**Remote-controlled tracked forestry mulcher**

**Who needs it, and why**
- Contractors and road, river and power-line authorities clear brush on banks too steep for a tractor and too dangerous for people with saws.
- The operator walks behind at a safe distance with a radio handset.

**Volume and cost**
- 60 machines a year.
- A middle-priced professional machine: cost matters, but a day lost in the field costs the owner more.

**Work**
- Shreds standing brush and stems up to 100 mm; stems must fall away from the machine.
- Clears at least 1,100 mm a pass.
- Stubble height can be set, from 50 mm or less to 70 mm or more.
- The head follows ground that slopes 5° either way across the machine, and lifts at least 150 mm clear for driving.
- Works up, down and across banks of 50°, also with the uphill track on a 200 mm log.
- Drives at 7 km/h or more on the level.

**Transport**
- Fits a plant trailer: at most 1,600 mm wide and 3,000 mm long.
- At most 1,200 mm high with the head down, so that the operator sees over it.
- At most 2,000 kg, ready to work.

**Environment and safety**
- Chaff, mud, stones, rain and frost. Chaff must not force stops to clean the cooling system.
- Chips must be held back from the operator.
- The handset, a button on the machine and loss of radio each stop all motion.
- EU Stage V emissions; 12 V electrics.

**Service**
- Worn cutters change singly in the field with hand tools.
- The head comes off complete, so that the carrier can take other tools.

**Maker**
- An ordinary builder of farm and forestry machines, with machining, sheet-metal, welding, paint and assembly shops, and suppliers of castings, forgings, mouldings, extrusions, rubber, hydraulics and electronics.

The designer's answer:

**What the bank asks**

I budget 1,770 kg, or 17.4 kN. Straight up 50° the tracks must pull 17.4 × sin 50° = 13.3 kN, plus about 1 kN of rolling resistance.

For tipping I estimate the centre of mass: track units 520 kg at 250 mm, head and lift 455 kg at 300 mm, the rest 795 kg at 550 mm. That gives 400 mm above the ground.

**Narrow for the trailer, wide for the bank**

With the tracks 1,310 mm wide overall, the machine tips at atan(655/400) = 59°. On a 50° bank, a 200 mm log under the uphill track adds 11°, so it goes over. Fixed tracks 1,810 mm wide would tip only at 66°, but miss the trailer's 1,600 mm. So each track slides out 250 mm. The log then adds 7°, which makes 57° against 66°.

Each track frame hangs on two 80 × 80 × 6 mm box beams in 100 mm sleeves across the chassis. Drawn in, a beam spans almost the whole chassis, so the left and right beams lie side by side in four sleeves. Fully out, 362 mm stays inside. With the whole weight on one track's outer edge, 597 mm from the sleeve's mouth, the two beams share 10.4 kN·m. Shared evenly, at 38 cm³ each, that is about 135 MPa, in S355. With the head off the ground the weight lies ahead of both beams, and the front one takes about 8 kN·m of it, an estimated 215 MPa.

Acetal pads guide the beams. At the tails only the rear beam guides fore and aft; the front one floats 2 mm each way, so that welding errors don't jam the pair. A 40/22 mm cylinder pulls 17.5 kN at 200 bar, against about 9 kN to drag half the machine's weight sideways. Fully out, though, the pads carry about 40 kN, and their friction may add 8 kN; once it is measured, a larger cylinder may be needed.

**Oil carries the power**

The head lifts and tilts, and the tracks move outward. Shafts or belts from the engine would have to follow all of that; hoses do it with slack. A 36 kW diesel drives closed-circuit pumps for the head and each track, and two gear pumps for the cylinders and the fan.

Each track has a 30 cm³ piston motor with a 14:1 planetary gear and a spring-applied brake, bought as one unit. Rated 1,300 N·m on a 172 mm pitch radius gives 7.6 kN a side, 15.1 kN in all, against the 14.3 kN needed. At 740°/s the speed is 8 km/h.

A cylinder tensions each track with 8 kN. Its accumulator, charged to 180 bar, yields above 22.6 kN when a stone gets in. At 20 °C that is just over the 22 kN that the drive's peak puts on the idler; at −10 °C it falls to about 20 kN, so the charge must be raised, within what the track and idler can bear.

**Cutting stems**

Hinged flails survive stones better, but swing back from a thick stem. I choose fixed carbide-tipped teeth, 27 of them at 46 mm pitch, which cover 1,242 mm. Three helices of one full turn balance the rotor. At 2,130 rpm the 370 mm circle runs at 41 m/s.

A motor in line with the rotor would stand 222 mm outside the wall, among the stems. On a tower above the shell it lies inside the width, and its belt case takes only 80 mm. The belt steps down from 48 to 60 teeth. At 320 bar the motor gives 153 N·m, so the rotor gets 190 N·m; a power limiter holds it to 23 kW, or about 100 N·m at full speed. The rotor's inertia must carry the peaks.

One bearing is located and the other floats 5 mm each way. The shell is 6 mm wear steel. A push frame above the head leans on stems before they are cut through. Bending a green 100 mm stem to breaking takes about 5 kN·m, or 5 kN at the crossbar's height of 1 m.

**Carrying and levelling the head**

Two 50/25 mm cylinders above the arms pull to raise, so their rods can't buckle under the head's weight. They give 58.9 kN on a shortest lever of 159 mm, 9.4 kN·m. The 370 kg head needs about 3.2 kN·m. A float valve lets it ride on its skids.

A 70 mm pin gives the tilt. Alone, it would also take the twist when one skid hits a stump. Two 50 mm studs, 280 mm either side, take that as a couple: an estimated 14 kN at 0.70 m, over 0.56 m, is 17.5 kN each. Their slots also stop the tilt at 6°. The tilt cylinder gives about 1.4 kN·m; the belt drive's 25 kg at 0.65 m unbalances the head by 0.16 kN·m. The flap's cylinder gives 280 N·m, against roughly 45 N·m of weight.

**Breathing in chaff**

A fan on the engine's belt couldn't reverse. A hydraulic one can, and blows the screens clean. The rear door has a slotted screen ahead of an open-finned water and oil cooler. The engine has a catalyst and particulate filter for Stage V, under a stainless heat shield.

**Made sixty a year**

Press dies and moulds don't pay at this volume. Frames, head and hoods are laser-cut, folded or rolled, and mostly welded; the lift's pin bores are bored in line after that. The large pieces' edges are ground after cutting: left sharp, they would hold only thin paint and could cut hands. Track rollers, 480 a year, are sand-cast in ductile iron and turned. Shafts are turned. Engine, pumps, motors, cylinders, tracks, teeth and bearings are bought.

**Hoses, wires and stopping**

Five quick couplings feed the head through wrapped loops. The travel drives' hoses leave by slots in the chassis sides and bow behind each drive, which gives slack for the widening. One sealed controller switches every hydraulic solenoid. The stop button or loss of radio opens two relays in series: the pumps centre and the springs apply the brakes.

**Assembly and service**

Weldments are painted, then each track unit, the power pack and the head are built apart. The power pack drops in from above, the track beams slide in from the sides, and the head goes on last with four M16 bolts. Latched hoods lift off. Each tooth has one M16 bolt.

**Check against the brief**

- Volume: suited to 60 a year. Cost: not costed.
- Swath: met, 1,242 mm. The tracks run 34 mm outside it on each side when in, and 284 mm when out.
- Stems of 100 mm, and their fall: to be tested.
- Stubble: met, about 38, 71 and 103 mm; the head pitches up as its skids are set lower.
- Head tilt: met, 6° each way, but the operator steers it, since only the lift floats. Lift: met, about 170 mm at the low corner, with full tilt and the skids at their lowest.
- 50° bank: sideways tipping met by calculation. Drive force isn't shown: the rated torque leaves only 6% over an estimated mass and rolling resistance, so the winch must be sized to make up any lack; pushing stems uphill draws on the drives' 1,900 N·m peak. Missed nose down with the head just off the ground: with tracks 520 kg at 530 mm ahead of the sprockets, head and lift 455 kg at 1,680 mm and the rest at 380 mm, the centre of mass lies 300 mm behind the idlers, and the machine tips at atan(300/400) = 37°, and sooner with the head higher. There the head must stay on its skids with the lift locked: floating, it can't prop the carrier, which alone tips at atan(619/431) = 55°, and sooner with the head pulling it downhill. Nose up, a locked lift holds the front down to atan(758/400) = 62°; floating, it doesn't, and the carrier alone tips backward at atan(439/431) = 46°, or sooner with the head pushing it. So before release the lift needs a position sensor, and the controller must refuse to float the head on either slope, and to raise it nose down or drive in there with it up; the sensor's place and cable, the limiting angle, and the float's share of the head's weight on gentler ground, are to be worked out. Grip needs a friction coefficient of 1.19, so it must be tested, as must the engine's lubrication: industrial diesels are commonly rated for about 30°, so a sump for 50° must be agreed with the supplier. Handbooks give tracks about 0.9 on firm earth, or 42°, so grip alone misses 50°: the machine needs a winch roped to an anchor above the bank, with the rope kept clear of the teeth when it cuts uphill. The winch's place, pull and mass are still open; the drives' spare 0.8 kN carries only about 100 kg of it up the bank, and the rope must carry the rest.
- Speed: met, 8 km/h.
- Width: met, 1,430 mm over the head. Length: about 2,800 mm with the head down and the push frame set forward, so met if the winch adds no more than 200 mm.
- Height: 1,075 mm over the air pre-cleaner. With the push frame set back and the skids at their lowest, its horns reach about 1,200 mm, which leaves no margin, so the frame must be made lower. That and the hose loop are to be measured.
- Mass: open until the winch is chosen. Without it I estimate 1,770 kg, which leaves 230 kg.
- Chaff: to be tested, as are mud, stones, rain and frost.
- Chips: to be tested. At the tallest stubble setting the rear skirt hangs about 53 mm off the ground, so a second one, 190 mm deep instead of 135, comes with the machine and goes on the same bolts for the taller settings. At the middle one it trails about 26 mm on the ground, so backing there is to be tested. Left on at the lowest, it would drag and wear, and backing over a hump could fold it into the teeth.
- Stops: provided for all three cases, to be tested; they must halt and brake the winch too. Stage V: to be confirmed with the engine's supplier. 12 V: met.
- Cutters and head removal: met, with one M16 bolt a tooth and four for the head.

Other weak spots: the 28 l fuel tank lasts only about 2.5 h at full power; the buyer must be asked whether that will do. The flap has 1.0 mm of end play, which weld scatter may use up; a collar may then need facing. The model doesn't yet have the winch with its stop and brake, the lift's position sensor and lockout, the lower push frame, or the second rear skirt.

design.py (build123d, millimetres) builds the pieces and their assembly, and ends with product, the parts list, where each made piece names the folder of its shop programs. Part 1 of 6:

FILE: design.py
"""Radio-controlled tracked carrier with a forestry mulching head.

x is forward from the sprocket axis, y to the left, z up. Plates are drawn in the side view of the unit that they
belong to (carrier, lift or head), centred on their thickness; round pieces lie along their own z.
"""
import math
from functools import cache

from build123d import *


RIGHT, LEFT = SIDES = (-1, 1)
SIDE_NAME = {RIGHT: "right", LEFT: "left"}

# ISO metric threads: pitch, clearance hole, across flats, head height, lock nut height
PITCH = {3: 0.5, 4: 0.7, 5: 0.8, 6: 1, 8: 1.25, 10: 1.5, 12: 1.75, 14: 2, 16: 2}
CLEAR = {3: 3.4, 4: 4.5, 5: 5.5, 6: 6.6, 8: 9, 10: 11, 12: 13.5, 14: 15.5, 16: 17.5}
FLATS = {5: 8, 6: 10, 8: 13, 10: 16, 12: 18, 14: 21, 16: 24}
HEAD_H = {5: 3.5, 6: 4, 8: 5.3, 10: 6.4, 12: 7.5, 14: 8.8, 16: 10}
NUT_H = {6: (5.2, 7), 10: (8.4, 11.4), 12: (10.8, 14.4), 16: (14.8, 19.6)}
WELD_NUTS = {6: (10, 5), 8: (14, 6.5)}  # DIN 929: across flats and height
WASHERS = {10: (10.5, 30, 2.5), 12: (13, 37, 3)}  # ISO 7093
FAN_WASHER, IDLER_WASHER = (8.4, 23, 4), (13, 35, 5)  # DIN 6340
PLAIN_WASHERS = {8: (8.4, 16, 1.6), 10: (10.5, 20, 2), 12: (13, 24, 2.5), 16: (17, 30, 3)}  # ISO 7089
SHOULDER_D, SHOULDER_L, SHOULDER_THREAD = 16, 50, (12, 18)  # ISO 7379

# Track unit; u is the distance outward from the track's middle
TRACK_Y, TRACK_W, WIDENING = 540, 230, 250
LINKS, LUG_H, CARCASS, CORD, HORN_H = 43, 30, 26, 20, 24
BED = LUG_H + CARCASS  # the track's inner face above the floor
SPROCKET_R, SPROCKET_TEETH, SPROCKET_T = 152, 15, 20
IDLER_R, ROLLER_R = 109, 90
SPROCKET, IDLER, TOP_ROLLER = (0, BED + SPROCKET_R), (1058, BED + IDLER_R), (212, 374)
ROLLERS = [(290 + 250 * k, BED + ROLLER_R) for k in range(3)] + [TOP_ROLLER]
FRAME_U, OUTER_T, INNER_T, BULKHEAD_T, ANCHOR_T, COVER_T = 84, 8, 20, 12, 15, 3
CREASE_X, CREASE_ANGLE = 134, 6
WAIST_D, WAIST_U, WAIST_DRAFT, ROLLER_U, ROLLER_SEAT_U, ROLLER_RECESS = 68, 32, 10, 66, 34, 8
IDLER_BACK_U, IDLER_SEAT_U, IDLER_FACE_U, IDLER_AXLE_U = 38, 46, 76, 69
BEARING_6205, BEARING_3206, BEARING_2210 = (25, 52, 15), (30, 62, 23.8), (50, 90, 28)  # all sealed and greased for life
ROLLER_SEAL, IDLER_SEAL = (32, 52, 8), (40, 52, 7)  # cassette seals against mud
SPACER_PLAY = 0.3  # between a roller's spacers and its axle's ends
AXLE_SHIM = (13, 30, 1)  # at each end of a roller's axle, picked to fill the gap to the frame plate
AXLE_U = FRAME_U - AXLE_SHIM[2]
BEARING_GRIP, JOURNAL_GRIP = 0.01, 0.005  # a side: N7 in the wheels, m5 on the rotor; k5 on the axles
TIE_X, ANCHOR_X, GUIDE_XS = 183, 415, (665, 887)
ARM_Z, ARM_H, ARM_T, ARM_TAIL, ARM_NOSE, FORK_T = 213, 60, 50, 636, 1030, 10
TENSION = (-50, 10)
RECOIL_AT = (83, 40)  # the accumulator's port on the tensioner: above its axis, and from its foot
DRIVE_PCD, WHEEL_PCD, RING_PCD, DRUM_R, DRUM_BORE_R, DRUM_WEB_U, DRUM_FACE_U = 210, 140, 214, 116, 91, 88, 102
DRIVE_FLANGE_T, RING_BOLTS, RING_BORE, RING_PILOT_L = 18, 10, 190, 8
COVER_BOLTS = [(214, 294), (403, 285), (403, 205), (200, 112)]
LASHING_RING = (682, 140)
RATING_PLATE, RATING_PLATE_AT = (84, 88, 1), (564, 222)

# Widening
BEAM, BEAM_WALL, BEAM_L, BEAM_Z, SLEEVE, SLEEVE_WALL, BOX_R = 80, 6, 740, 225, 100, 5, 10
PAD_T, MOUTH_PAD, TAIL_PAD, PAD_LIP, BUTTON_D, BUTTON_GRIP = 4.5, 79.4, 60, 5, 20, 0.1  # the pads leave 0.5 a side
FLOAT_PAD_T = 3  # fore and aft on a front beam's tail, which floats 2 each way, so that only the rear beam guides
PLUG_GAP, PLUG_H, SPIGOT_D, SPIGOT_L = 0.1, 20, 30, 14  # a plug sets each beam's place on the inner plate
CAP_T, SLEEVE_VENT = 4, (10, 60)  # the vent's bore, and its place from the sleeve's middle, where no pad runs
WIPER_T, GUIDE_FRAME_T, GUIDE_BOLT_Z, FRAME_SPACER_D = 3, 4, 58, 14
BEAM_XS = {RIGHT: (190, 600), LEFT: (299, 709)}
SPREADER_X, SPREADER_PIN_U, SPREADER_BOLTS = {RIGHT: 400, LEFT: 500}, -128, 60
CLEVIS_T, CLEVIS_GAP = 10, 27

# Chassis
TUB_Y, SIDE_T, FLOOR_T, FLOOR_Z = 300, 8, 6, 156
TUB_OUT = TUB_Y + SIDE_T
DECK_Z, DECK_T, FENDER_Y, FENDER_T = 380, 6, 410, 4
DECK_TOP = DECK_Z + DECK_T
RAIL = [(-45, 511), (173, 610), (264, 623), (825, 488), (930, 533)]  # the line that the hoods stand on
RAIL_T, RAIL_Y, RAIL_W = 6, 426, 52
HATCH_BOLTS = [(x, y) for x in (20, 190, 360) for y in (-170, 170)]
HOSE_PORT, HOSE_SLOT = (425, 330), (150, 64)
TAIL_X, TAIL_LUG, TAIL_BOLTS = -244, (10, 44), [(278, 280), (278, 336)]
CHEEK_BOX, CHEEK_BOX_AT = (100, 150, 6, 12), (822, 255)
DOUBLER_D, DOUBLER_T = 70, 8  # inside the sides, round the lift's pins

# Power pack
CRANK_Z, BELL_X, PUMP_L, TANDEM_L, SAE_B, SAE_A = 480, 440, 175, 325, (101.6, 146), (82.55, 106.4)
ENGINE_FEET, MOUNT_H = [(x, y) for x in (40, 330) for y in (-245, 245)], 40
HEAD_SECTION, TANDEM_SECTIONS, BRAKE_PORT, TAKE_OFF = 92, (86, 222), 154, (10, 200, 20)  # along the pumps; the fan pump's pad, from the crankshaft
STAND_X, STAND_T, PUMP_FOOT = 880, 8, 80  # the fifth mount, under the travel pumps
FEED_PORTS, CASE_PORTS = (80, 30), (140, 282)  # along the head pump and the travel pumps: charge oil underneath, leak oil on top
EXHAUST_PAD, EXHAUST_BOLT_X, CAN_AT, CAN_D = (190, 215, 730), 36, (89, -100), 150  # the can's axis, and all that follows, from the turbocharger's flange
STAY_XS, STAY_Y, STAY_Z, STAY_T = (-65, 140), -2, -168, 6
SHIELD_Y, SHIELD_Z, SHIELD_BOLT_Z, SHIELD_T = 171, 32, -65, 1.5
TANK_T, TANK_X, TANK_Z, TANK_YS, TANK_BOLT_XS, TANK_BOLT_Z = 3, 520, BEAM_Z + SLEEVE / 2, (102, 290), (580, 720), 335
TANK_Y = sum(TANK_YS) / 2
OIL_TANK = [(TANK_X, 870), (TANK_X, TANK_Z), (1000, TANK_Z), (1000, 700), (690, 870)]
FUEL_TANK = [(TANK_X, 690), (TANK_X, TANK_Z), (905, TANK_Z), (905, 690)]
VALVE_XS, VALVE_Z, FILTER_AT, OIL_FILLER, FUEL_FILLER = (560, 700), 725, (637, 226), (637, 134), (790, -196)
SUCTION_Z, FUEL_RETURN_Z, CHARGE_AT, DRAIN_AT, FILTER_PAD_T = 345, 655, (760, 392), (780, 660), 20
HEAD_DRAIN_AT, BRAKE_DRAIN_AT = (752, 618), (661, 572)
# Each tank is held at three points: its pad, a boss by its front wall, and a link from its rear wall to the roll bar
TANK_BOSSES, LINK_ZS, LINK_Y, LINK_T, TANK_BOSS = {RIGHT: (872, 490), LEFT: (968, 520)}, {RIGHT: 655, LEFT: 815}, 256, 8, (50, 10)
FAN_SUCTION, SIGHT_GLASS_AT, PICK_UP_X, PICK_UP_GAP, DRAIN_PLUG_X = (55, 400), (640, 790), 705, 6, 805
BATTERY, BATTERY_X, TRAY_T, CLAMP_BOLT_Y = (175, 278, 190), -84, 2, 154
LEDGE, CLAMP_H, POST_H = (7, 10.5), 19, 19  # the EN 50342 B13 ledge at the battery's foot: depth and height
CONTROLLER_AT, CONTROLLER, BOARD, BOARD_Z = (185, -340), (190, 110, 72), (150, 90), 10
BOARD_HOLES = [(x, y) for x in (-70, 70) for y in (-40, 40)]
LID_SCREWS = [(x, y) for x in (-88, 88) for y in (-48, 48)]
RECEIVER_AT, LEVEL_AT, ISOLATOR_AT = (690, 355), (690, -355), (-150, 520)

# Cooler pack
COOLER_Y, COOLER_T, COOLER_REAR, COOLER_FRONT, COOLER_TOP, COOLER_LOW = 330, 3, -435, -42, 984, 334
COOLER_IN = COOLER_Y - COOLER_T
RADIATOR_XS, RADIATOR_BOLTS = (-428, -318), [(-395, z) for z in (432, 660, 888)]
GRILLE_AT, GRILLE_PITCH, GRILLE_SLOT = (-287, 949), (12.5, 38), (6.5, 29)
SHELF_BOLTS, FOOT_BOLTS = [(-210, 612), (-105, 612)], [(-213, 431), (-85, 431)]
TOP_BOLTS = [(x, s * 308) for s in SIDES for x in (-390, -347, -304, -261, -218)]
CHIN, CHIN_BOLTS, CHIN_BOLT_IN = ((-170, 973), (COOLER_FRONT, 872)), (60, 140), 14  # the sides' sloping edge, and the bolts along it
FAN_Z, FAN_R, SHELF_Z, SHELF_T, FAN_MOTOR_X = 690, 240, 640, 4, -215
SHROUD_DEPTH, SHROUD_T, SHROUD_Y, SHROUD_ZS = 35, 2, 282, (404, 958)  # a box round the whole finned field
FAN_RING = (FAN_R + 8, 2, 37)  # inner radius, thickness and depth
SHELF_PORT, SHELF_PORT_D, STUB_L = (-140, 150), 36, 50  # for the fan's pressure hose; the cooler's pipe stubs
FAN_GUARD_T, FAN_GUARD_X, FAN_GUARD_PCD = 1.5, FAN_MOTOR_X - 24, 70
SHROUD_BOLTS = [(y, z) for y in (-305, 305) for z in (420, 940)]
INTAKE_AT, BEACON_AT, STOP_AT, RADIATOR_CAP = (-95, -215), (-236, 150), (-262, 248), (-385, -10)
AERIAL_AT = (-230, 20)
DOOR_X, DOOR_T, DOOR_DEPTH, DOOR_LATCH_ZS, DOOR_HINGE_ZS, DOOR_SWING = -505, 2, 67, (472, 931), (500, 880), 100
DOOR_LATCH_X, DOOR_HINGE = -488, (-436.5, COOLER_Y + 9)
DOOR_WINDOW = [(-270, 450, 30), (270, 450, 30), (270, 930, 30), (-270, 930, 30)]
DOOR_SLIT = [(-492, 505, 6), (-474, 505, 6), (-474, 900, 6), (-492, 900, 6)]

# Hoods and roll bar
HOOD_T, HOOD_Y, HOOD_LOW, HOOD_TOP, HOOD_LEAN, SHOULDER_R = 2, 425, 520, 975, 5, 150
SEAM_X, BROW, NOSE_SLOPE, NOSE_X, NOSE_LOW = 561, (590, 968), 26.5, 1140, 575
SCREEN_T, SCREEN_LAP, MESH, MESH_PITCH = 1, 7, 6, 11
REAR_VENT = [(58, 664, 24), (274, 688, 24), (282, 829, 24), (127, 829, 24)]
MIDDLE_VENT = [(326, 676, 24), (482, 639, 24), (488, 829, 24), (334, 829, 24)]
FRONT_VENT = [(619, 609, 22), (783, 562, 22), (809, 658, 22), (624, 767, 22)]
# On the nose: distance down the slope from the brow, and y
UPPER_VENT = [(100, 190, 20), (100, 42, 20), (200, 42, 20), (192, 165, 20)]
LOWER_VENT = [(225, 200, 20), (252, 38, 20), (330, 38, 20), (348, 185, 20)]
WIDE_VENT = [(412, 198, 20), (392, 110, 20), (392, -110, 20), (412, -198, 20), (512, -168, 20), (512, -85, 15), (485, -55, 15), (485, 55, 15), (512, 85, 15), (512, 168, 20)]
ROOF_VENT = [(230, 200, 24), (230, 50, 24), (470, 50, 24), (470, 200, 24)]
LAMP_AT, NOSE_HANDLE_AT, ROOF_HANDLE_X, SIDE_HANDLE, HANDLE_SPAN = (72, 199), 122, 275, (258, 647), 117
LAMP_LEAD = -50
HOOK_X, HOOK_T, HOOK_PIN, HOOK_PIN_UP = 880, 6, (10, -12, 36), 16  # the front hood's pins slide under two hooks
LATCH_XS, LATCH_Y, KEEPER_UP = (58, 503, 568), 440, 82
ROLL_BAR, ROLL_WALL, ROLL_Y, ROLL_Z, ROLL_R, ROLL_FOOT_T, ROLL_BOLTS = (60, 50), 4, 364, 1005, 160, 10, 50

# Lift, measured from its pivot with the arms level
PIVOT, RAISED, LIFT_RANGE = (925, 240), 24, (-8, 25)
RAM_FOOT, RAM_TIP, RAM_Y, PIN_D = (825, 417), (377, 152), 347, 30
PIN_R = PIN_D / 2 - 0.02
ARM_PLATE_T, ARM_PLATE_YS, CHEEK_Y, CHEEK_T, BOSS_L, FLAG_T, FLAG_REACH = 12, (320, 374), 392, 12, 76, 6, 34
LIFT_FRONT, LIFT_FRONT_T, LIFT_BOX = 412, 12, (332, -12, 132)
TILT_Z, TILTED, TILT_RANGE, TILT_BOSS_XS = 60, -3, 6, (326, 431)
TILT_PIN_D, TILT_BUSH_D, TILT_BOSS_D, COLLAR_D, STUD_DS = 70, 80, 100, 150, (25, 40)
BUSH_GRIP, BUSH_PLAY = 0.08, 0.12  # the bronze bushes' oversize outside and inside; pressed in, their bores close by 0.07
MOUNT_X, MOUNT_T, MOUNT_BOLTS = 436, 20, [(y, z) for y in (-200, 200) for z in (-110, 110)]
TILT_RAM_X, TILT_FOOT, TILT_TIP = 382, (150, 178), (-100, 118)
TILT_STROKE, THRUST_DISC_T = 30, 15
GUIDE_R, GUIDE_D, GUIDE_SLOT, GUIDE_HEAD, WING_Y, WING_Z = 280, 50, 52, (62, 8), 340, 62  # a stud each side of the tilt pin, in a slot in the mount plate's wing
GUIDE_WASHER, GUIDE_PLAY = (50.3, 80, 10), 0.2  # bronze, before and behind the wing
GUIDE_SHIM_T = MOUNT_X - LIFT_FRONT - LIFT_FRONT_T - GUIDE_WASHER[2] - GUIDE_PLAY
GUIDE_L = GUIDE_SHIM_T + MOUNT_T + 2 * (GUIDE_WASHER[2] + GUIDE_PLAY)
COUPLING_AT, COUPLING_SLOPE = (970, -378, 600), 13
COUPLING_T, COUPLING_H, COUPLING_TABS, TAB_L = 12, 160, (-50, 42), 36  # the plate's tabs go through the chassis side
COUPLINGS = {"main": [(0, -53), (0, 47)], "drain": [(0, -3)], "flap": [(43, -30), (43, 28)]}
SOCKET_AT, SOCKET_THREAD, PLUG_L = (43, 64), 14, 42  # for the front hood's lamps

# Head, measured from the rotor axis with the skids level
ROTOR_AT = (874, -80)  # from the lift's pivot and the tilt axis
WALL_Y, WALL_T, SHELL_T, SHELL_R = 630, 12, 6, 30
WALL_OUT = WALL_Y + WALL_T
SHELL = [(64, 211), (-120, 211), (-241, 95), (-241, -125)]
ROOF_LIP = (54, 33)  # its length and slope: it laps under the flap's hinge tube
BACK_X = MOUNT_X + MOUNT_T - ROTOR_AT[0]
RIB_Y, TOP_RIB_Y = 150, 390
BLADE, BLADE_Y, BLADE_Z, BLADE_BOLT_YS = (40, 30), WALL_Y - 8, -20, (-540, -300, -70, 70, 300, 540)
TUBE_D, TUBE_WALL, TUBE_Y, DISC_YS, DISC_SEAT, STUB_PCD = 170, 10, 624, (538, 558), (128, 2), 96
TOOLS, TOOL_PITCH, HELICES, TOOL_BOLT_Z = 27, 46, 3, 128  # three helices of one full turn leave neither force nor couple to balance
HOLDER_T, HOLDER_FACES, HOLDER_STEP, HOLDER_FILLET, SPOT_FACE = 35, (-40, 5), (34, 102), 4, (30, 1.5)
HOUSING_D, HOUSING_PCD, HOUSING_IN, BEARING_Y, FLOAT, FLANGE_T, LID_T = 130, 156, 595, 614, 5, 10, 8
MOTOR_AT, BELT_PITCH, PULLEY_TEETH, PULLEY_Y, PULLEY_W = (-137, 315), 8, (48, 60), 670, 44
TAPER_BUSHES, BUSH_TAPER, HUB_YS = ((25, 70, 32), (45, 85.5, 45)), 4, (PULLEY_Y, 664)  # 2012 on the motor, 2517 on the rotor: bore, large end, length
BELT_CENTRES, BELT_ANGLE = math.hypot(*MOTOR_AT), math.degrees(math.atan2(MOTOR_AT[1], MOTOR_AT[0]))
CASE_R, CASE_DEPTH, CASE_T, POST_AT = 98, 78, 2, 140
FLAP_HINGE, FLAP_EDGE, FLAP_T, FLAP_Y, FLAP_OPEN, LIP_ANGLE = (104, 207), (318, 52), 6, 624, 55, 12
FLAP_TUBE, FLAP_BUSH = (32, 4), (20, 25, 30)
FLAP_BEAM, FLAP_BEAM_AT = (50, 30), 135  # under the flap
FLAP_STOP, FLAP_STOP_H, FLAP_STOP_T = (180, 250), 30, 20  # on the walls, along the shut flap from its hinge
FLAP_STROKE = 65  # longer than the flap needs, so that the flap shuts on its stops and not on the piston
FLAP_FOOT, FLAP_TIP, EYE_W, LUG_T = (-170, 301), (202, 221), 30, 8
SKIRT_T, SKIRT_H, STRIP_T, STRIP_BOLT_YS = 8, 135, 2, [-561 + 102 * k for k in range(12)]
REAR_SKIRT_Z = -100  # its bolts in the shell's rear wall
SKID_T, RUNNER_D, RUNNER_WALL = 8, 48.3, 4
RUNNER = [(-336, -52), (-324, -199, 90), (105, -193, 400), (318, -130, 150), (342, 14)]
GUSSET_RUNS, WALL_GUSSET, LONG_GUSSETS = (538, 241, 745), ((230, 106), -26), [((-222, 140), -91), ((78, 184), -77)]
SKID_BOLTS, SKID_STEP = [(-266, -139), (68, -151), (229, -90)], 24  # the skids go one or two steps lower, for three cutting heights
SKID_HOLES = (3, 2, 1)  # over each bolt, in the skid; where it has no room for three, the wall has more threads below
WALL_HOLES = [(91, 93), (128, 17), (86, -88), (29, -117)]
GUARD_BOLTS, GUARD_BAR, GUARD_TUBE = [(-282, 26), (-257, 4), (-280, -18)], (-322, 6), (33.7, 3.2)
LEG_Y, LEG_W, KNEE_T, FRONT_FOOT, FRONT_KNEE, KNEE_BOLT = 551, 40, 6, (49, 283), (-26, 645), (-80, 714)
FRAME_WALL, FRONT_LEG_D, REAR_LEG_D, LEG_END, BRACE = (3, 6), 40, 30, 22, 30  # the hollow sections' wall and corner radius, and their sizes
CRUSH_TUBE = (25, 4)  # in the legs, round each bolt
REAR_FEET = {RIGHT: (-174, 472), LEFT: (-126, 256)}
FRAME_STEP = 9  # the frame turns by this either way on its front feet, in the knee plates' other holes
CROSSBAR, CROSSBAR_AT, CROSSBAR_Y, FRAME_SLOPE, HORN_ANGLE, HORN_L, BRACE_ANGLE = 40, (330, 795), 566, 18, 36, 120, 35

LIFT = Pos(PIVOT[0], 0, PIVOT[1]) * Rot(0, -RAISED, 0)
MOUNT = LIFT * Pos(0, 0, TILT_Z) * Rot(TILTED, 0, 0)
HEAD = MOUNT * Pos(ROTOR_AT[0], 0, ROTOR_AT[1])
BELT_LINE = Rot(0, -BELT_ANGLE, 0)  # x runs from the rotor to the motor
UPPER_FRAME = HEAD * Pos(CROSSBAR_AT[0], 0, CROSSBAR_AT[1]) * Rot(0, -FRAME_SLOPE, 0)
COUPLING = Pos(*COUPLING_AT) * Rot(0, -COUPLING_SLOPE, 0)
NOSE = Plane(Pos(BROW[0], 0, BROW[1]) * Rot(0, NOSE_SLOPE, 0))
OUT = {s: Rot(-90 * s, 0, 0) for s in SIDES}  # turns a piece's z outward on that side
FORWARD = Rot(0, 90, 0) * Rot(0, 0, 90)  # turns a piece's z forward and its x to the left


# ---------------------------------------------------------------- sketch and feature helpers
def sin(degrees):
    return math.sin(math.radians(degrees))


def cos(degrees):
    return math.cos(math.radians(degrees))


def tan(degrees):
    return math.tan(math.radians(degrees))


def heading(a, b):
    return math.degrees(math.atan2(b[1] - a[1], b[0] - a[0]))


def step_from(point, length, degrees):
    return (point[0] + length * cos(degrees), point[1] + length * sin(degrees))


def bolt_circle(pcd, count, centre=(0, 0), start=0):
    return [step_from(centre, pcd / 2, start + 360 * k / count) for k in range(count)]


def line_through(corners, closed=False, bevel=False):
    """Straights through the corners; a corner's third number is its radius, or its chamfer."""
    points, runs = [Vector(c[0], c[1]) for c in corners], []
    for k, (corner, p) in enumerate(zip(corners, points)):
        if len(corner) < 3 or not corner[2]:
            runs.append((p, None, p))
            continue
        back, on = (points[k - 1] - p).normalized(), (points[(k + 1) % len(points)] - p).normalized()
        half = back.get_angle(on) / 2
        reach = corner[2] if bevel else corner[2] / tan(half)
        a, b, crown = p + back * reach, p + on * reach, p + (back + on).normalized() * (corner[2] / sin(half) - corner[2])
        runs.append((a, Edge.make_line(a, b) if bevel else Edge.make_three_point_arc(a, crown, b), b))
    edges = []
    for (_, turn, end), after in zip(runs, runs[1:] + [runs[0] if closed else None]):
        edges += [turn] if turn else []
        if after and (after[0] - end).length > 1e-6:
            edges.append(Edge.make_line(end, after[0]))
    return Wire(edges)


def outline(*corners, bevel=False):
    face = Face(line_through(corners, True, bevel))
    return face if face.normal_at().Z > 0 else -face


def other_side(corners):
    return [(c[0], -c[1], *c[2:]) for c in corners]


def half_section(*corners):
    """The half section of a round piece: radius, z, and the chamfer of that corner."""
    return Plane.XZ * outline(*corners, bevel=True)


def beside(path, distance):
    """The path moved to its left."""
    angles = [heading(a, b) for a, b in zip(path, path[1:])]
    turns = [0, *((b - a + 180) % 360 - 180 for a, b in zip(angles, angles[1:])), 0]
    return [step_from(p, distance / cos(turn / 2), a + 90 + turn / 2) for p, a, turn in zip(path, angles[:1] + angles, turns)], turns


def folded(path, t, radius):
    """The section of a sheet that lies left of the path and is bent at each corner with that inner radius."""
    other, turns = beside(path, t)
    near = [(*p[:2], (radius + t * (turn > 0)) * bool(turn)) for p, turn in zip(path, turns)]
    far = [(*p, (radius + t * (turn < 0)) * bool(turn)) for p, turn in zip(other, turns)]
    return outline(*near, *far[::-1])


def flange(plane, t, a, b, radius, angle, leaf):
    """An edge flange on a plate that is t thick from its plane and lies left of the edge a-b.
    leaf: its outline, along the edge and out from the bend; a positive angle folds toward the plane's normal."""
    length = math.dist(a, b)
    hinge = Axis((0, 0, t + radius if angle > 0 else -radius), (-1 if angle > 0 else 1, 0, 0))
    bend = Solid.revolve(Plane.XZ * outline((0, 0), (length, 0), (length, t), (0, t)), abs(angle), hinge)
    flat = Solid.extrude(outline(*[(c[0], -c[1], *c[2:]) for c in leaf]), (0, 0, t)).rotate(hinge, abs(angle))
    return [plane.location * Pos(*a) * Rot(0, 0, heading(a, b)) * solid for solid in (bend, flat)]


def box_section(w, h, wall, radius):
    with BuildSketch() as section:
        RectangleRounded(w, h, radius)
        RectangleRounded(w - 2 * wall, h - 2 * wall, radius - wall, mode=Mode.SUBTRACT)
    return section.sketch


def holes(d, points):
    """Round holes in the open sketch."""
    with Locations(*points):
        Circle(d / 2, mode=Mode.SUBTRACT)


def discs(d, points):
    """Round pads in the open sketch."""
    with Locations(*points):
        Circle(d / 2)


def rod(d, a, b, mode=Mode.ADD):
    """A round feature from a to b in the open part."""
    way = Vector(b) - Vector(a)
    add(Solid.make_cylinder(d / 2, way.length, Plane(a, z_dir=way)), mode=mode)


def bore(d, a, b):
    rod(d, a, b, Mode.SUBTRACT)


def duct(d, radius, *corners):
    """A bent pipe through the corners in the open part."""
    with BuildLine(mode=Mode.PRIVATE) as route:
        FilletPolyline(*corners, radius=radius)
    sweep(Plane(corners[0], z_dir=Vector(corners[1]) - Vector(corners[0])) * Face(Wire.make_circle(d / 2)), route.wire())


def block(xs, ys, zs, radius=0, along=Axis.Z, mode=Mode.ADD):
    """A block between those limits in the open part, its edges along one axis rounded."""
    solid = Solid.make_box(*(abs(b - a) for a, b in (xs, ys, zs)), Plane((min(xs), min(ys), min(zs))))
    add(solid.fillet(radius, solid.edges().filter_by(along)) if radius else solid, mode=mode)


def hexagon(flats, z0, z1):
    with BuildSketch(Plane.XY.offset(z0)) as section:
        RegularPolygon(flats / 2, 6, major_radius=False)
    extrude(section.sketch, z1 - z0)


def tap_hole(d, depth, at, way):
    """A blind tapped hole in the open part: the thread, three pitches of core hole and the drill's point."""
    core, deep = (d - PITCH[d]) / 2, depth + 3 * PITCH[d]
    section = half_section((0, 0), (d / 2, 0), (d / 2, depth), (core, depth), (core, deep), (0, deep + core / tan(59)))
    add(Plane(at, z_dir=way) * Solid.revolve(section, 360, Axis.Z), mode=Mode.SUBTRACT)


def spot(frame, *xyz):
    """A point of that unit in the product's frame."""
    return (frame * Pos(*xyz)).position


def side_view(point, y=0):
    return (point[0], y, point[1])


def height_on(path, x):
    """The height and the slope of a path at x."""
    a, b = next((a, b) for a, b in zip(path, path[1:]) if a[0] <= x <= b[0])
    return a[1] + (x - a[0]) * tan(heading(a, b)), heading(a, b)


def wrap(wheels, grow):
    """The outline round wheels (centre, radius), taken anticlockwise, grow outside of them."""
    normals = [heading(a, b) - math.degrees(math.acos((ra - rb) / math.dist(a, b))) for (a, ra), (b, rb) in zip(wheels, wheels[1:] + wheels[:1])]
    edges = []
    for k, (centre, r) in enumerate(wheels):
        (after, r_after), n = wheels[(k + 1) % len(wheels)], normals[k]
        arc = (normals[(k + 1) % len(wheels)] - n) % 360
        edges.append(Edge.make_line(step_from(centre, r + grow, n), step_from(after, r_after + grow, n)))
        edges.append(Edge.make_three_point_arc(*(step_from(after, r_after + grow, n + arc * f) for f in (0, 0.5, 1))))
    return Wire(edges)


# ---------------------------------------------------------------- standard parts
@cache
def make_bolt(d, length):  # ISO 4017
    with BuildPart() as bolt:
        hexagon(FLATS[d], 0, HEAD_H[d])
        rod(d, (0, 0, -length), (0, 0, 0))
    return bolt.part


@cache
def make_cap_screw(d, length):  # ISO 4762
    with BuildPart() as screw:
        rod({3: 5.5, 4: 7, 12: 18}[d], (0, 0, 0), (0, 0, d))
        rod(d, (0, 0, -length), (0, 0, 0))
        with BuildSketch(Plane.XY.offset(d)):
            RegularPolygon({3: 2.5, 4: 3, 12: 10}[d] / 2, 6, major_radius=False)
        extrude(amount=-0.55 * d, mode=Mode.SUBTRACT)
    return screw.part


@cache
def make_shoulder_screw():  # ISO 7379; its ground shoulder is the pin
    with BuildPart() as screw:
        rod(24, (0, 0, 0), (0, 0, 11))
        rod(SHOULDER_D - 0.04, (0, 0, -SHOULDER_L), (0, 0, 0))
        rod(SHOULDER_THREAD[0], (0, 0, -SHOULDER_L - SHOULDER_THREAD[1]), (0, 0, -SHOULDER_L))
        with BuildSketch(Plane.XY.offset(11)):
            RegularPolygon(4, 6, major_radius=False)
        extrude(amount=-5.6, mode=Mode.SUBTRACT)
    return screw.part


@cache
def make_lock_nut(d):  # ISO 7040
    with BuildPart() as nut:
        hexagon(FLATS[d], 0, NUT_H[d][0])
        rod(0.94 * FLATS[d], (0, 0, NUT_H[d][0]), (0, 0, NUT_H[d][1]))
        Hole(d / 2)
    return nut.part


@cache
def make_weld_nut(d):  # DIN 929
    with BuildPart() as nut:
        hexagon(WELD_NUTS[d][0], 0, WELD_NUTS[d][1])
        Hole(d / 2)
    return nut.part


@cache
def make_ring(inside, outside, width):
    """A washer, plain bush, shaft seal or bearing ring."""
    with BuildPart() as ring:
        revolve(half_section((inside / 2, 0), (outside / 2, 0), (outside / 2, width), (inside / 2, width)), Axis.Z)
    return ring.part


def parting_d(inside, outside):
    """Where a bearing's inner ring meets its outer ring, which holds the cage and the balls."""
    return round(inside + 0.32 * (outside - inside), 1)


def make_inner_ring(inside, outside, width):
    return make_ring(inside, parting_d(inside, outside), width)


def make_outer_ring(inside, outside, width):
    return make_ring(parting_d(inside, outside) + 0.2, outside, width)


def make_double_row_ring(seat_d, play=0):
    # The two rows of balls are one ridge on the inner ring, which runs in the outer ring's race
    inside, outside, width = BEARING_3206
    shoulder, race, land = parting_d(inside, outside) / 2 + play, outside / 2 - 4 + play, 5 - play / 2
    with BuildPart() as ring:
        revolve(half_section((seat_d / 2, 0), (shoulder, 0), (shoulder, land), (race, land), (race, width - land), (shoulder, width - land), (shoulder, width), (seat_d / 2, width)), Axis.Z)
    return ring.part


def make_flanged_bush():
    inside, outside, rim = (TILT_PIN_D + BUSH_PLAY) / 2 + 0.03, (TILT_BUSH_D + BUSH_GRIP) / 2, TILT_BOSS_D / 2 - 2
    with BuildPart() as bush:
        revolve(half_section((inside, -40), (outside, -40, 1), (outside, 0), (rim, 0), (rim, 5), (inside, 5, 1)), Axis.Z)
    return bush.part


# ---------------------------------------------------------------- hydraulic cylinders, bought
def make_barrel(outside, inside, rod_d, start, stroke, end, eye=None):
    """A barrel along z. The piston, 15 thick, runs from start; eye: its outside, bore and width at the origin."""
    with BuildPart() as barrel:
        foot = eye[0] / 2 + 4 if eye else 0
        revolve(half_section((0, foot), (outside / 2, foot, 2), (outside / 2, end, 2), (rod_d / 2 + 0.05, end), (rod_d / 2 + 0.05, start + stroke + 15),
                             (inside / 2, start + stroke + 15), (inside / 2, start), (0, start)), Axis.Z)
        for z in (foot + 25, end - 22):  # ports
            rod(20, (inside / 2 + 1, 0, z), (outside / 2 + 12, 0, z))
        if eye:
            if start > foot + 44:
                rod(outside + 4, (0, 0, foot + 36), (0, 0, foot + 44))
            rod(eye[0], (0, -eye[2] / 2, 0), (0, eye[2] / 2, 0))
            block((-0.35 * eye[0], 0.35 * eye[0]), (-min(eye[2], outside) / 2 + 3, min(eye[2], outside) / 2 - 3), (0, foot + 2))
            bore(eye[1] + 0.1, (0, -eye[2], 0), (0, eye[2], 0))
    return barrel.part


def make_piston_rod(inside, rod_d, start, length, eye=None):
    """The piston at start, and its rod out to an eye or an M16 stud at length."""
    with BuildPart() as piston:
        rod(inside - 0.1, (0, 0, start), (0, 0, start + 15))
        rod(rod_d, (0, 0, start), (0, 0, length))
        if eye:
            rod(eye[0], (0, -eye[2] / 2, length), (0, eye[2] / 2, length))
            bore(eye[1] + 0.1, (0, -eye[2], length), (0, eye[2], length))
        else:
            rod(16, (0, 0, length), (0, 0, length + 20))
    return piston.part


TENSION_L = ARM_TAIL - ANCHOR_X - ANCHOR_T / 2
SPREADER_IN, SPREADER_L = 300, 300 + TRACK_Y + SPREADER_PIN_U - TUB_OUT


def make_tension_barrel():
    """Its port block holds the check valve and the recoil accumulator."""
    up, face = RECOIL_AT
    with BuildPart() as barrel:
        add(make_barrel(50, 40, 22, 26, TENSION[1] - TENSION[0], 135))
        block((21, up + 18), (-18, 18), (12, face), 5)
        bore(16, (0, 0, 0), (0, 0, 22))
        bore(16, (up, 0, face), (up, 0, face - 16))
    return barrel.part


def make_widening_barrel():
    with BuildPart() as barrel:
        add(make_barrel(50, 40, 22, 12, WIDENING, SPREADER_IN - 12))
        rod(50, (0, 0, SPREADER_IN - 16), (0, 0, SPREADER_IN + 24))
        block((-41, 41), (-41, 41), (SPREADER_IN, SPREADER_IN + 12), 8)
        bore(22.1, (0, 0, SPREADER_IN - 20), (0, 0, SPREADER_IN + 24))
        with GridLocations(SPREADER_BOLTS, SPREADER_BOLTS, 2, 2):
            Cylinder(CLEAR[8] / 2, 3 * SPREADER_IN, mode=Mode.SUBTRACT)
    return barrel.part


# ---------------------------------------------------------------- track unit
TRACK_WHEELS = [(SPROCKET, SPROCKET_R), (IDLER, IDLER_R), (TOP_ROLLER, ROLLER_R)]


def make_rubber_track():
    """230 x 72 x 43, with staggered chevron lugs, two rows of guide horns and a pocket for each sprocket tooth."""
    cord = wrap(TRACK_WHEELS, CORD)
    pitch, edge = cord.length / LINKS, TRACK_W / 2

    def station(s):  # x runs with the track and z points inward from its inner face
        f = s / cord.length % 1
        p, t = cord.position_at(f), cord.tangent_at(f)
        return Pos(p.X, 0, p.Y) * Rot(0, -heading((0, 0), (t.X, t.Y)), 0) * Pos(0, 0, CORD)

    def lug(s, side):
        cuts = [(edge - 0.1, 0, 22, 6, 26), (edge - 14, -4, 22, 6, LUG_H), (50, -34, 22, 6, LUG_H), (-6, -70, 17, 6, LUG_H - 2)]
        return Solid.make_loft([station(s + back) * Wire.make_polygon([(-foot, side * u, 8 - CARCASS), (foot, side * u, 8 - CARCASS), (tip, side * u, -CARCASS - h), (-tip, side * u, -CARCASS - h)])
                                for u, back, foot, tip, h in cuts], ruled=True)

    horn = Solid.extrude(Plane.XZ * outline((-16, -5), (16, -5), (7, HORN_H), (-7, HORN_H)), (0, 19, 0))
    pocket = Solid.extrude(Plane.XZ * outline((-21, 6), (21, 6), (14, -17), (-14, -17)), (0, 26, 0))
    with BuildPart() as track:
        with BuildSketch(Plane.XZ):
            add(Face(wrap(TRACK_WHEELS, CARCASS)))
            add(Face(wrap(TRACK_WHEELS, 0)), mode=Mode.SUBTRACT)
        extrude(amount=edge, both=True)
        add([lug((k + (side + 1) / 4) * pitch, side) for k in range(LINKS) for side in SIDES], clean=False)
        add([station((k + 0.5) * pitch) * Pos(0, y, 0) * horn for k in range(LINKS) for y in (-34, 15)], clean=False)
        add([station(k * pitch) * Pos(0, -13, 0) * pocket for k in range(LINKS)], clean=False, mode=Mode.SUBTRACT)
    return track.part


def make_inner_plate(s=RIGHT):
    with BuildPart() as plate:
        with BuildSketch(Plane.XZ):
            add(outline((20, 92), (896, 92, 30), (896, 262, 20), (300, 372, 60), (222, 425, 30), (150, 345, 80), (0, 328)))
            discs(248, [SPROCKET])
            holes(184, [SPROCKET])
            holes(12, bolt_circle(DRIVE_PCD, 8, SPROCKET, 22.5))
            holes(CLEAR[12], ROLLERS)
            holes(30, [(470, 300)])  # the tensioner's hose
            holes(SPIGOT_D + 2 * PLUG_GAP, [(x, BEAM_Z) for x in BEAM_XS[s]])
        extrude(amount=INNER_T / 2, both=True)
    return plate.part


def make_inner_plate_left():
    return make_inner_plate(LEFT)


def make_outer_plate_right():
    front, rear, low, high = (896, 203), (305, 324), 90, 336
    with BuildPart() as plate:
        with BuildSketch(Plane.XZ):
            add(outline((CREASE_X, low), (896, low, 75), front, rear, (240, 330, 8), (238, 404, 20), (188, 404, 20), (186, high, 8), (CREASE_X, high)))
            holes(CLEAR[12], ROLLERS)
            holes(8, COVER_BOLTS)
            add(outline((235, 208, 15), (380, 208, 15), (380, 268, 15), (235, 280, 15)), mode=Mode.SUBTRACT)
            for x, z, size in ((757, 217, 9), (781, 193, 9), (806, 177, 6)):  # mud drains
                add(outline((*step_from((x, z), 2.2 * size, 180), 0.8 * size), (*step_from((x, z), 2.2 * size, 270), 0.8 * size), (*step_from((x, z), 3.4 * size, 45), 1)), mode=Mode.SUBTRACT)
        extrude(amount=OUTER_T)
        length = math.dist(front, rear)
        add(flange(Plane.XZ, OUTER_T, front, rear, 30, -52, [(0, 0), (length, 0), (length, 56, 20), (0, 56, 8)]))
        add(flange(Plane.XZ, OUTER_T, (CREASE_X, high), (CREASE_X, low), 16, -CREASE_ANGLE, [(0, 0), (high - low, 0), (high - low, CREASE_X - 24), (0, CREASE_X - 57)]))
        drum = Pos(CREASE_X, 0, SPROCKET[1]) * Rot(0, 0, -CREASE_ANGLE)
        bore(2 * DRUM_R + 8, spot(drum, -CREASE_X, 5, 0), spot(drum, -CREASE_X, -2 * OUTER_T, 0))
    return plate.part


def make_outer_plate_left():
    with BuildPart() as plate:
        add(mirror(make_outer_plate_right().solid(), Plane.XZ, mode=Mode.PRIVATE))
    return plate.part


def make_service_cover():
    with BuildPart() as cover:
        with BuildSketch(Plane.XZ):
            add(outline((176, 96, 8), (238, 96, 10), (256, 182, 22), (448, 186, 28), (448, 294, 20), (300, 312, 40), (176, 312, 8)))
            holes(CLEAR[8], COVER_BOLTS)
        extrude(amount=COVER_T / 2, both=True)
    return cover.part


def make_rating_plate():
    with BuildPart() as plate:
        with BuildSketch():
            RectangleRounded(*RATING_PLATE[:2], 4)
        extrude(amount=RATING_PLATE[2])
    return plate.part


def make_anchor_bulkhead():
    """One holds the tensioner; another ties the two frame plates beside the travel drive."""
    with BuildPart() as plate:
        with BuildSketch(Plane.YZ):
            add(outline((-FRAME_U, 104), (FRAME_U, 104), (FRAME_U, 272), (-FRAME_U, 272)))
            holes(CLEAR[16], [(0, ARM_Z)])
        extrude(amount=ANCHOR_T / 2, both=True)
    return plate.part


def make_guide_bulkhead():
    with BuildPart() as plate:
        with BuildSketch(Plane.YZ):
            add(outline((-FRAME_U, 130), (FRAME_U, 130), (FRAME_U, 198), (40, 250), (20, 266), (-20, 266), (-40, 250), (-FRAME_U, 198)))
            with Locations((0, ARM_Z)):
                Rectangle(ARM_T + 0.6, ARM_H + 0.6, mode=Mode.SUBTRACT)
        extrude(amount=BULKHEAD_T / 2, both=True)
    return plate.part


BUTTON_AT = BEAM_L - TAIL_PAD / 2


def make_slide_beam():
    """A frame's two are welded on their plugs while a jig holds their tails parallel, to 1 mm."""
    with BuildPart() as beam:
        extrude(box_section(BEAM, BEAM, BEAM_WALL, BOX_R), BEAM_L)
        for x, y in ((BEAM, 0), (0, BEAM)):
            bore(BUTTON_D, (x, y, BUTTON_AT), (-x, -y, BUTTON_AT))
    return beam.part


def make_beam_plug():
    """Its spigot is plug-welded in the inner plate, whose face is z = 0; its head is turned to the beam's bore."""
    spigot, head = SPIGOT_D / 2, BEAM / 2 - BEAM_WALL - PLUG_GAP
    with BuildPart() as plug:
        revolve(half_section((0, -SPIGOT_L), (spigot, -SPIGOT_L, 1), (spigot, 0), (head, 0), (head, PLUG_H, 2), (0, PLUG_H)), Axis.Z)
    return plug.part


def make_mouth_pad():
    """Four line a sleeve's mouth, which is at y = 0, and hang on it by their lips; z = 0 faces the beam."""
    with BuildPart() as pad:
        block((-MOUTH_PAD / 2, MOUTH_PAD / 2), (PAD_LIP - MOUTH_PAD, PAD_LIP), (0, PAD_T + PAD_LIP), 2)
        block((-MOUTH_PAD, MOUTH_PAD), (-MOUTH_PAD, 0), (PAD_T, PAD_T + PAD_LIP), mode=Mode.SUBTRACT)
    return pad.part


def make_wiper():
    """Notched round the guide frame's two spacers."""
    with BuildPart() as wiper:
        with BuildSketch():
            RectangleRounded(SLEEVE, 2 * GUIDE_BOLT_Z + 24, BOX_R)
            RectangleRounded(BEAM, BEAM, BOX_R, mode=Mode.SUBTRACT)
            with Locations(*[(0, s * (GUIDE_BOLT_Z + 12)) for s in SIDES]):
                SlotCenterToCenter(24, FRAME_SPACER_D, rotation=90, mode=Mode.SUBTRACT)
        extrude(amount=WIPER_T)
    return wiper.part


def make_guide_frame():
    """Keeps the mouth pads and the wiper on their sleeve against the beam's drag."""
    with BuildPart() as frame:
        with BuildSketch():
            RectangleRounded(SLEEVE, 2 * GUIDE_BOLT_Z + 24, BOX_R)
            RectangleRounded(BEAM + 4, BEAM + 4, BOX_R + 2, mode=Mode.SUBTRACT)
            holes(CLEAR[8], [(0, s * GUIDE_BOLT_Z) for s in SIDES])
        extrude(amount=GUIDE_FRAME_T)
    return frame.part


def make_tail_pad(t=PAD_T):
    """Four guide a beam's tail, each pressed into it by its button; z = 0 lies on the beam."""
    with BuildPart() as pad:
        block((-TAIL_PAD / 2, TAIL_PAD / 2), (-TAIL_PAD / 2, TAIL_PAD / 2), (0, t), 4)
        chamfer(pad.faces().sort_by(Axis.Z)[-1].edges(), 1.5)
        rod(BUTTON_D + BUTTON_GRIP, (0, 0, 0), (0, 0, 1 - BEAM_WALL))
    return pad.part


def make_float_pad():
    return make_tail_pad(FLOAT_PAD_T)


def make_clevis_lug():
    """Stands on a plate at y = 0; the pin is at the origin's +y."""
    reach = -SPREADER_PIN_U - FRAME_U - INNER_T
    with BuildPart() as lug:
        with BuildSketch():
            add(outline((-34, 0), (34, 0), (22, reach + 24, 18), (-22, reach + 24, 18)))
            holes(16.4, [(0, reach)])
        extrude(amount=CLEVIS_T / 2, both=True)
    return lug.part


def roller_waist():
    half = [(WAIST_D / 2, WAIST_U, 4), (WAIST_D / 2 + 100, WAIST_U + 100 * tan(WAIST_DRAFT))]
    return Plane.XZ * outline(*half, *other_side(half[::-1]))


def make_track_roller():
    """The waist, where the track's horns run, stays as cast."""
    seat = BEARING_6205[1] / 2 - BEARING_GRIP
    half = [(23, ROLLER_SEAT_U), (seat, ROLLER_SEAT_U), (seat, ROLLER_U - ROLLER_RECESS, 0.5), (72, ROLLER_U - ROLLER_RECESS), (72, ROLLER_U, 1), (ROLLER_R, ROLLER_U, 3)]
    with BuildPart() as roller:
        revolve(half_section(*half, *other_side(half[::-1])), Axis.Z)
        revolve(roller_waist(), Axis.Z, mode=Mode.SUBTRACT)
    return roller.part


def make_axle(bearing, seal, shoulder, end):
    seat = bearing[0] / 2 + JOURNAL_GRIP
    half = [(seal[0] / 2, shoulder, 0.5), (seat, shoulder), (seat, end, 1), (0, end)]
    with BuildPart() as axle:
        revolve(half_section(*half, *other_side(half[::-1])), Axis.Z)
        for s in SIDES:
            tap_hole(12, 26, (0, 0, s * end), (0, 0, -s))
    return axle.part


def make_roller_axle():
    """Shorter than the gap between the welded frame plates; the shims go in after it."""
    return make_axle(BEARING_6205, ROLLER_SEAL, ROLLER_SEAT_U, AXLE_U)


SPACER_L = AXLE_U - ROLLER_SEAT_U - BEARING_6205[2] - SPACER_PLAY

def make_roller_spacer():
    """Pressed on the axle behind the bearing; the seal sits on it."""
    inside, outside = BEARING_6205[0] / 2, ROLLER_SEAL[0] / 2
    with BuildPart() as spacer:
        revolve(half_section((inside, 0, 0.5), (outside, 0, 0.5), (outside, SPACER_L, 1), (inside, SPACER_L, 0.5)), Axis.Z)
    return spacer.part


def make_idler_axle():
    return make_axle(BEARING_3206, IDLER_SEAL, IDLER_SEAT_U, IDLER_AXLE_U)


def make_idler_arm():
    with BuildPart() as arm:
        block((ARM_TAIL, ARM_NOSE), (-ARM_T / 2, ARM_T / 2), (ARM_Z - ARM_H / 2, ARM_Z + ARM_H / 2))
        tap_hole(16, 24, (ARM_TAIL, 0, ARM_Z), (1, 0, 0))
    return arm.part


def make_idler_fork():
    """One on each side of the arm; the axle is welded in between them."""
    with BuildPart() as fork:
        with BuildSketch(Plane.XZ):
            add(Face(wrap([(IDLER, 40), ((ARM_NOSE, ARM_Z), 22), ((ARM_NOSE - 55, ARM_Z), 22)], 0)))
            holes(IDLER_SEAL[0] + 0.3, [IDLER])
        extrude(amount=FORK_T / 2, both=True)
    return fork.part


def make_idler_wheel():
    seat, seal = BEARING_3206[1] / 2 - BEARING_GRIP, IDLER_SEAL[1] / 2 - 0.05
    with BuildPart() as wheel:
        revolve(half_section((seal, IDLER_BACK_U, 0.5), (IDLER_R, IDLER_BACK_U, 3), (IDLER_R, IDLER_FACE_U + 10, 3), (94, IDLER_FACE_U + 10, 2), (94, IDLER_FACE_U),
                             (seat, IDLER_FACE_U, 0.5), (seat, IDLER_SEAT_U), (seal, IDLER_SEAT_U)), Axis.Z)
    return wheel.part


def make_hub_cap():
    inner, spigot = IDLER_SEAT_U + BEARING_3206[2], BEARING_3206[1] / 2 + 0.02
    with BuildPart() as cap:
        revolve(half_section((25, inner), (spigot, inner, 0.5), (spigot, IDLER_FACE_U), (35, IDLER_FACE_U), (35, 112, 4), (0, 112), (0, 104), (25, 104)), Axis.Z)
    return cap.part


def make_drive_case():
    """Motor, brake and planetary gear; z is u."""
    face = -FRAME_U - INNER_T
    with BuildPart() as case:
        revolve(half_section((0, -200), (72, -200, 8), (72, -135), (90, -135, 5), (90, face - DRIVE_FLANGE_T), (120, face - DRIVE_FLANGE_T, 2), (120, face), (91.8, face), (91.8, -60, 3),
                             (85, -60), (85, 51, 3), (40.05, 51), (40.05, -10), (0, -10)), Axis.Z)
        block((50, 102), (-28, 28), (-198, -138), 6, Axis.X)  # port block
        with PolarLocations(DRIVE_PCD / 2, 8, 22.5):
            Cylinder(CLEAR[12] / 2, 2 * (DRIVE_FLANGE_T - face), mode=Mode.SUBTRACT)
    return case.part


def make_drive_output():
    with BuildPart() as output:
        revolve(half_section((0, -10), (40, -10), (40, 52), (88, 52, 3), (88, DRUM_WEB_U), (46, DRUM_WEB_U), (46, DRUM_FACE_U + 3, 3), (34, DRUM_FACE_U + 3), (30, DRUM_FACE_U + 7), (0, DRUM_FACE_U + 7)), Axis.Z)
        for x, y in bolt_circle(WHEEL_PCD, 5):
            bore(14, (x, y, DRUM_WEB_U), (x, y, DRUM_WEB_U - 28))
    return output.part


def make_sprocket_drum():
    """Its spigot centres the ring and takes the track's pull; the bolts carry only the torque."""
    rim, pilot = SPROCKET_T / 2, RING_BORE / 2 - 0.03
    with BuildPart() as drum:
        revolve(half_section((DRUM_BORE_R, rim - RING_PILOT_L, 0.5), (pilot, rim - RING_PILOT_L, 1), (pilot, rim), (DRUM_R, rim, 1), (DRUM_R, 78), (106, DRUM_FACE_U, 2),
                             (46.05, DRUM_FACE_U, 1), (46.05, DRUM_WEB_U, 1), (DRUM_BORE_R, DRUM_WEB_U)), Axis.Z)
        with PolarLocations(WHEEL_PCD / 2, 5):  # the drive's wheel flange, 5 x M14 on 140
            Hole(CLEAR[14] / 2)
        for x, y in bolt_circle(RING_PCD, RING_BOLTS):
            tap_hole(10, 20, (x, y, rim), (0, 0, 1))
    return drum.part


def make_sprocket_ring():
    """15 teeth for a track of 72 pitch."""
    flank = [(SPROCKET_R, -6.2, 4), (SPROCKET_R + 15, -3.6, 4), (SPROCKET_R + 15, 3.6, 4), (SPROCKET_R, 6.2, 4)]
    with BuildPart() as ring:
        with BuildSketch(Plane.XZ):
            add(outline(*[(*step_from((0, 0), r, 360 * k / SPROCKET_TEETH - 90 + a), round_) for k in range(SPROCKET_TEETH) for r, a, round_ in flank]))
            holes(RING_BORE, [(0, 0)])
            holes(CLEAR[10], bolt_circle(RING_PCD, RING_BOLTS))
        extrude(amount=SPROCKET_T / 2, both=True)
    return ring.part


def make_lashing_ring():
    with BuildPart() as ring:
        with BuildSketch(Plane.XY.offset(2)):
            SlotOverall(100, 52, rotation=90)
            SlotOverall(76, 28, rotation=90, mode=Mode.SUBTRACT)
        extrude(amount=12)
        fillet(ring.edges().filter_by(Axis.Z, reverse=True), 5)
        block((-9, 9), (-42, 42), (0, 20), 6, Axis.Y)
        block((-7, 7), (-30, 30), (0, 4))
    return ring.part


# ---------------------------------------------------------------- chassis
FLAG_TURN = -110  # the way a pin's flag points, in the side view
FLOOR = [(-187, FLOOR_Z), (927, FLOOR_Z), (1034, 292), (1034, 554)]


def on_coupling_plate(ahead, up):
    """A point of the side view, from the middle of the plate's face."""
    return step_from(step_from(COUPLING_AT[::2], ahead, COUPLING_SLOPE), up, COUPLING_SLOPE + 90)


def make_chassis_side(s):
    with BuildPart() as side:
        with BuildSketch(Plane.XZ):
            # On the right an upstand backs the coupling plate's whole edge
            top = [(on_coupling_plate(20, -30)[0], 560, 12), (*on_coupling_plate(16, 88), 10), (*on_coupling_plate(-40, 88), 16), (880, 543, 40)] if s == RIGHT else [(900, 560, 30)]
            add(outline((-250, DECK_Z), (-250, 242, 20), (-190, 150, 20), (930, 150, 20), (1040, 290, 20), (1040, 560, 6), *top, (750, 430, 20), (750, DECK_Z)))
            if s == RIGHT:
                with Locations(*[on_coupling_plate(-COUPLING_T / 2, z) for z in COUPLING_TABS]):
                    Rectangle(COUPLING_T + 0.3, TAB_L + 0.3, rotation=COUPLING_SLOPE, mode=Mode.SUBTRACT)
            with Locations(*[(x, BEAM_Z) for xs in BEAM_XS.values() for x in xs]):
                RectangleRounded(SLEEVE + 0.3, SLEEVE + 0.3, BOX_R + 0.15, mode=Mode.SUBTRACT)
            with Locations((SPREADER_X[s], BEAM_Z + 6)):
                SlotCenterToCenter(12, 54, rotation=90, mode=Mode.SUBTRACT)
            with Locations((SPREADER_X[s], BEAM_Z)):
                with GridLocations(SPREADER_BOLTS, SPREADER_BOLTS, 2, 2):
                    Circle(4, mode=Mode.SUBTRACT)
            holes(8, [(x, BEAM_Z + e * GUIDE_BOLT_Z) for x in BEAM_XS[s] for e in SIDES])
            holes(PIN_D, [PIVOT, RAM_FOOT])
            holes(CLEAR[8], [(x, TANK_BOLT_Z) for x in TANK_BOLT_XS] + [TANK_BOSSES[s]])
            with Locations(HOSE_PORT):
                SlotOverall(*HOSE_SLOT, mode=Mode.SUBTRACT)
        extrude(amount=SIDE_T / 2, both=True)
    return side.part


def make_chassis_side_right():
    return make_chassis_side(RIGHT)


def make_chassis_side_left():
    return make_chassis_side(LEFT)


def make_floor_pan():
    with BuildPart() as pan:
        extrude(Plane.XZ * folded(FLOOR, FLOOR_T, 14), TUB_Y, both=True)
        with BuildSketch(Plane.XY.offset(FLOOR_Z)):
            with Locations((190, 0)):
                RectangleRounded(300, 280, 30)  # sump drain
            discs(CLEAR[8], HATCH_BOLTS)
            discs(8, [(BATTERY_X, s * CLAMP_BOLT_Y) for s in SIDES])
            discs(32, [(STAND_X, 0)])  # for the pump mount's bolt
            discs(50, [(DRAIN_PLUG_X, s * TANK_Y) for s in SIDES])  # under the tanks' drain plugs
        extrude(amount=FLOOR_T, mode=Mode.SUBTRACT)
    return pan.part


STAND_Z = CRANK_Z - PUMP_FOOT - MOUNT_H


def make_pump_stand():
    foot = FLOOR_Z + FLOOR_T + STAND_T
    half = [(190, foot), (135, foot), (48, STAND_Z)]
    with BuildPart() as stand:
        extrude(Plane.YZ * folded([*half, *[(-y, z) for y, z in half[::-1]]], STAND_T, 15), 30, both=True)
        bore(CLEAR[10], (0, 0, STAND_Z), (0, 0, STAND_Z - STAND_T))
    return stand.part


def make_pin_doubler():
    """Bored in line with the side and the cheek, after welding."""
    with BuildPart() as doubler:
        with BuildSketch():
            Circle(DOUBLER_D / 2)
            holes(PIN_D, [(0, 0)])
        extrude(amount=DOUBLER_T)
    return doubler.part


def make_tail_cover():
    """The battery comes out through the tail."""
    knee = (TAIL_X, 244)
    with BuildPart() as cover:
        extrude(Plane.XZ * folded([(TAIL_X, DECK_Z - 1), knee, step_from(FLOOR[0], 8, heading(FLOOR[0], knee))], FLOOR_T, 14), TUB_Y - 1, both=True)
        for y, z in TAIL_BOLTS:
            for s in SIDES:
                bore(CLEAR[8], (TAIL_X, s * y, z), (TAIL_X + FLOOR_T, s * y, z))
    return cover.part


def make_tail_lug():
    with BuildPart() as lug:
        with BuildSketch(Plane.YZ):
            add(outline((-TAIL_LUG[1] / 2, 260), (TAIL_LUG[1] / 2, 260), (TAIL_LUG[1] / 2, 356), (-TAIL_LUG[1] / 2, 356)))
            holes(8, [(0, z) for _, z in TAIL_BOLTS])
        extrude(amount=TAIL_LUG[0])
    return lug.part


def make_hose_grommet():
    """Lines the chassis side's slot, whose outer face is z = 0."""
    with BuildPart() as grommet:
        for grow, z0, z1 in ((4, 0, 3), (0, -SIDE_T, 0), (1, -SIDE_T - 2, -SIDE_T)):
            with BuildSketch(Plane.XY.offset(z0)):
                SlotOverall(*(size + 2 * grow for size in HOSE_SLOT))
                SlotOverall(*(size - 6 for size in HOSE_SLOT), mode=Mode.SUBTRACT)
            extrude(amount=z1 - z0)
    return grommet.part


def make_belly_guard():
    with BuildPart() as guard:
        with BuildSketch():
            with Locations((190, 0)):
                RectangleRounded(380, 380, 20)
            holes(CLEAR[8], HATCH_BOLTS)
        extrude(amount=6)
    return guard.part


def make_sleeve():
    """Of hollow section whose inner seam is scarfed. It breathes and drains through its floor, inside the chassis."""
    with BuildPart() as sleeve:
        extrude(box_section(SLEEVE, SLEEVE, SLEEVE_WALL, BOX_R), TUB_OUT, both=True)
        bore(SLEEVE_VENT[0], (0, 0, SLEEVE_VENT[1]), (0, SLEEVE, SLEEVE_VENT[1]))
    return sleeve.part


def make_sleeve_cap():
    """Shuts a sleeve's far end against the other track's mud."""
    with BuildPart() as cap:
        with BuildSketch():
            RectangleRounded(SLEEVE - 2, SLEEVE - 2, BOX_R - 1)
        extrude(amount=CAP_T)
    return cap.part


ROLL_FOOT_BOLTS = [(SEAM_X + x, s * ROLL_Y) for s in SIDES for x in (-ROLL_BOLTS, ROLL_BOLTS)]
CONTROLLER_BOLTS = [(CONTROLLER_AT[0] + 132 * s, CONTROLLER_AT[1]) for s in SIDES]
RECEIVER_BOLTS = [(RECEIVER_AT[0] + x, RECEIVER_AT[1]) for x in (-42, 42)]
LEVEL_BOLTS = [(LEVEL_AT[0] + x, LEVEL_AT[1]) for x in (-32, 32)]


def make_deck():
    half = [(COOLER_REAR, COOLER_IN), (-40, COOLER_IN), (-40, FENDER_Y + 4), (750, FENDER_Y + 4), (750, TUB_Y + 2), (452, TUB_Y + 2, 12), (452, 195, 12), (-225, 195, 20)]
    with BuildPart() as deck:
        with BuildSketch():
            add(outline(*half, *other_side(half[::-1])))
            holes(CLEAR[10], ENGINE_FEET)
            holes(CLEAR[12], ROLL_FOOT_BOLTS)
            holes(6, CONTROLLER_BOLTS + RECEIVER_BOLTS + LEVEL_BOLTS)
        extrude(amount=DECK_T)
    return deck.part


def make_fender():
    under = beside(RAIL, -RAIL_T)[0]
    with BuildPart() as fender:
        with BuildSketch(Plane.XZ):
            add(outline((-36, DECK_TOP), (748, DECK_TOP), (782, 458, 20), (830, 466, 30), (915, 508), (915, height_on(under, 915)[0]), (*under[3], 12 + RAIL_T), (*under[2], 12), (*under[1], 12), (-36, height_on(under, -36)[0])))
        extrude(amount=FENDER_T / 2, both=True)
    return fender.part


def latch_place(x, y=0):
    z, slope = height_on(RAIL, x)
    return Pos(x, y, z) * Rot(0, -slope, 0)


def make_hood_rail_right():
    with BuildPart() as rail:
        extrude(Plane.XZ * folded(RAIL[::-1], RAIL_T, 12), RAIL_W / 2, both=True)
        for x in LATCH_XS:
            bore(CLEAR[6], *(spot(latch_place(x, RAIL_Y - LATCH_Y), 0, 0, z) for z in (1, -RAIL_T - 1)))
    return rail.part


def make_hood_rail_left():
    with BuildPart() as rail:
        add(mirror(make_hood_rail_right().solid(), Plane.XZ, mode=Mode.PRIVATE))
    return rail.part
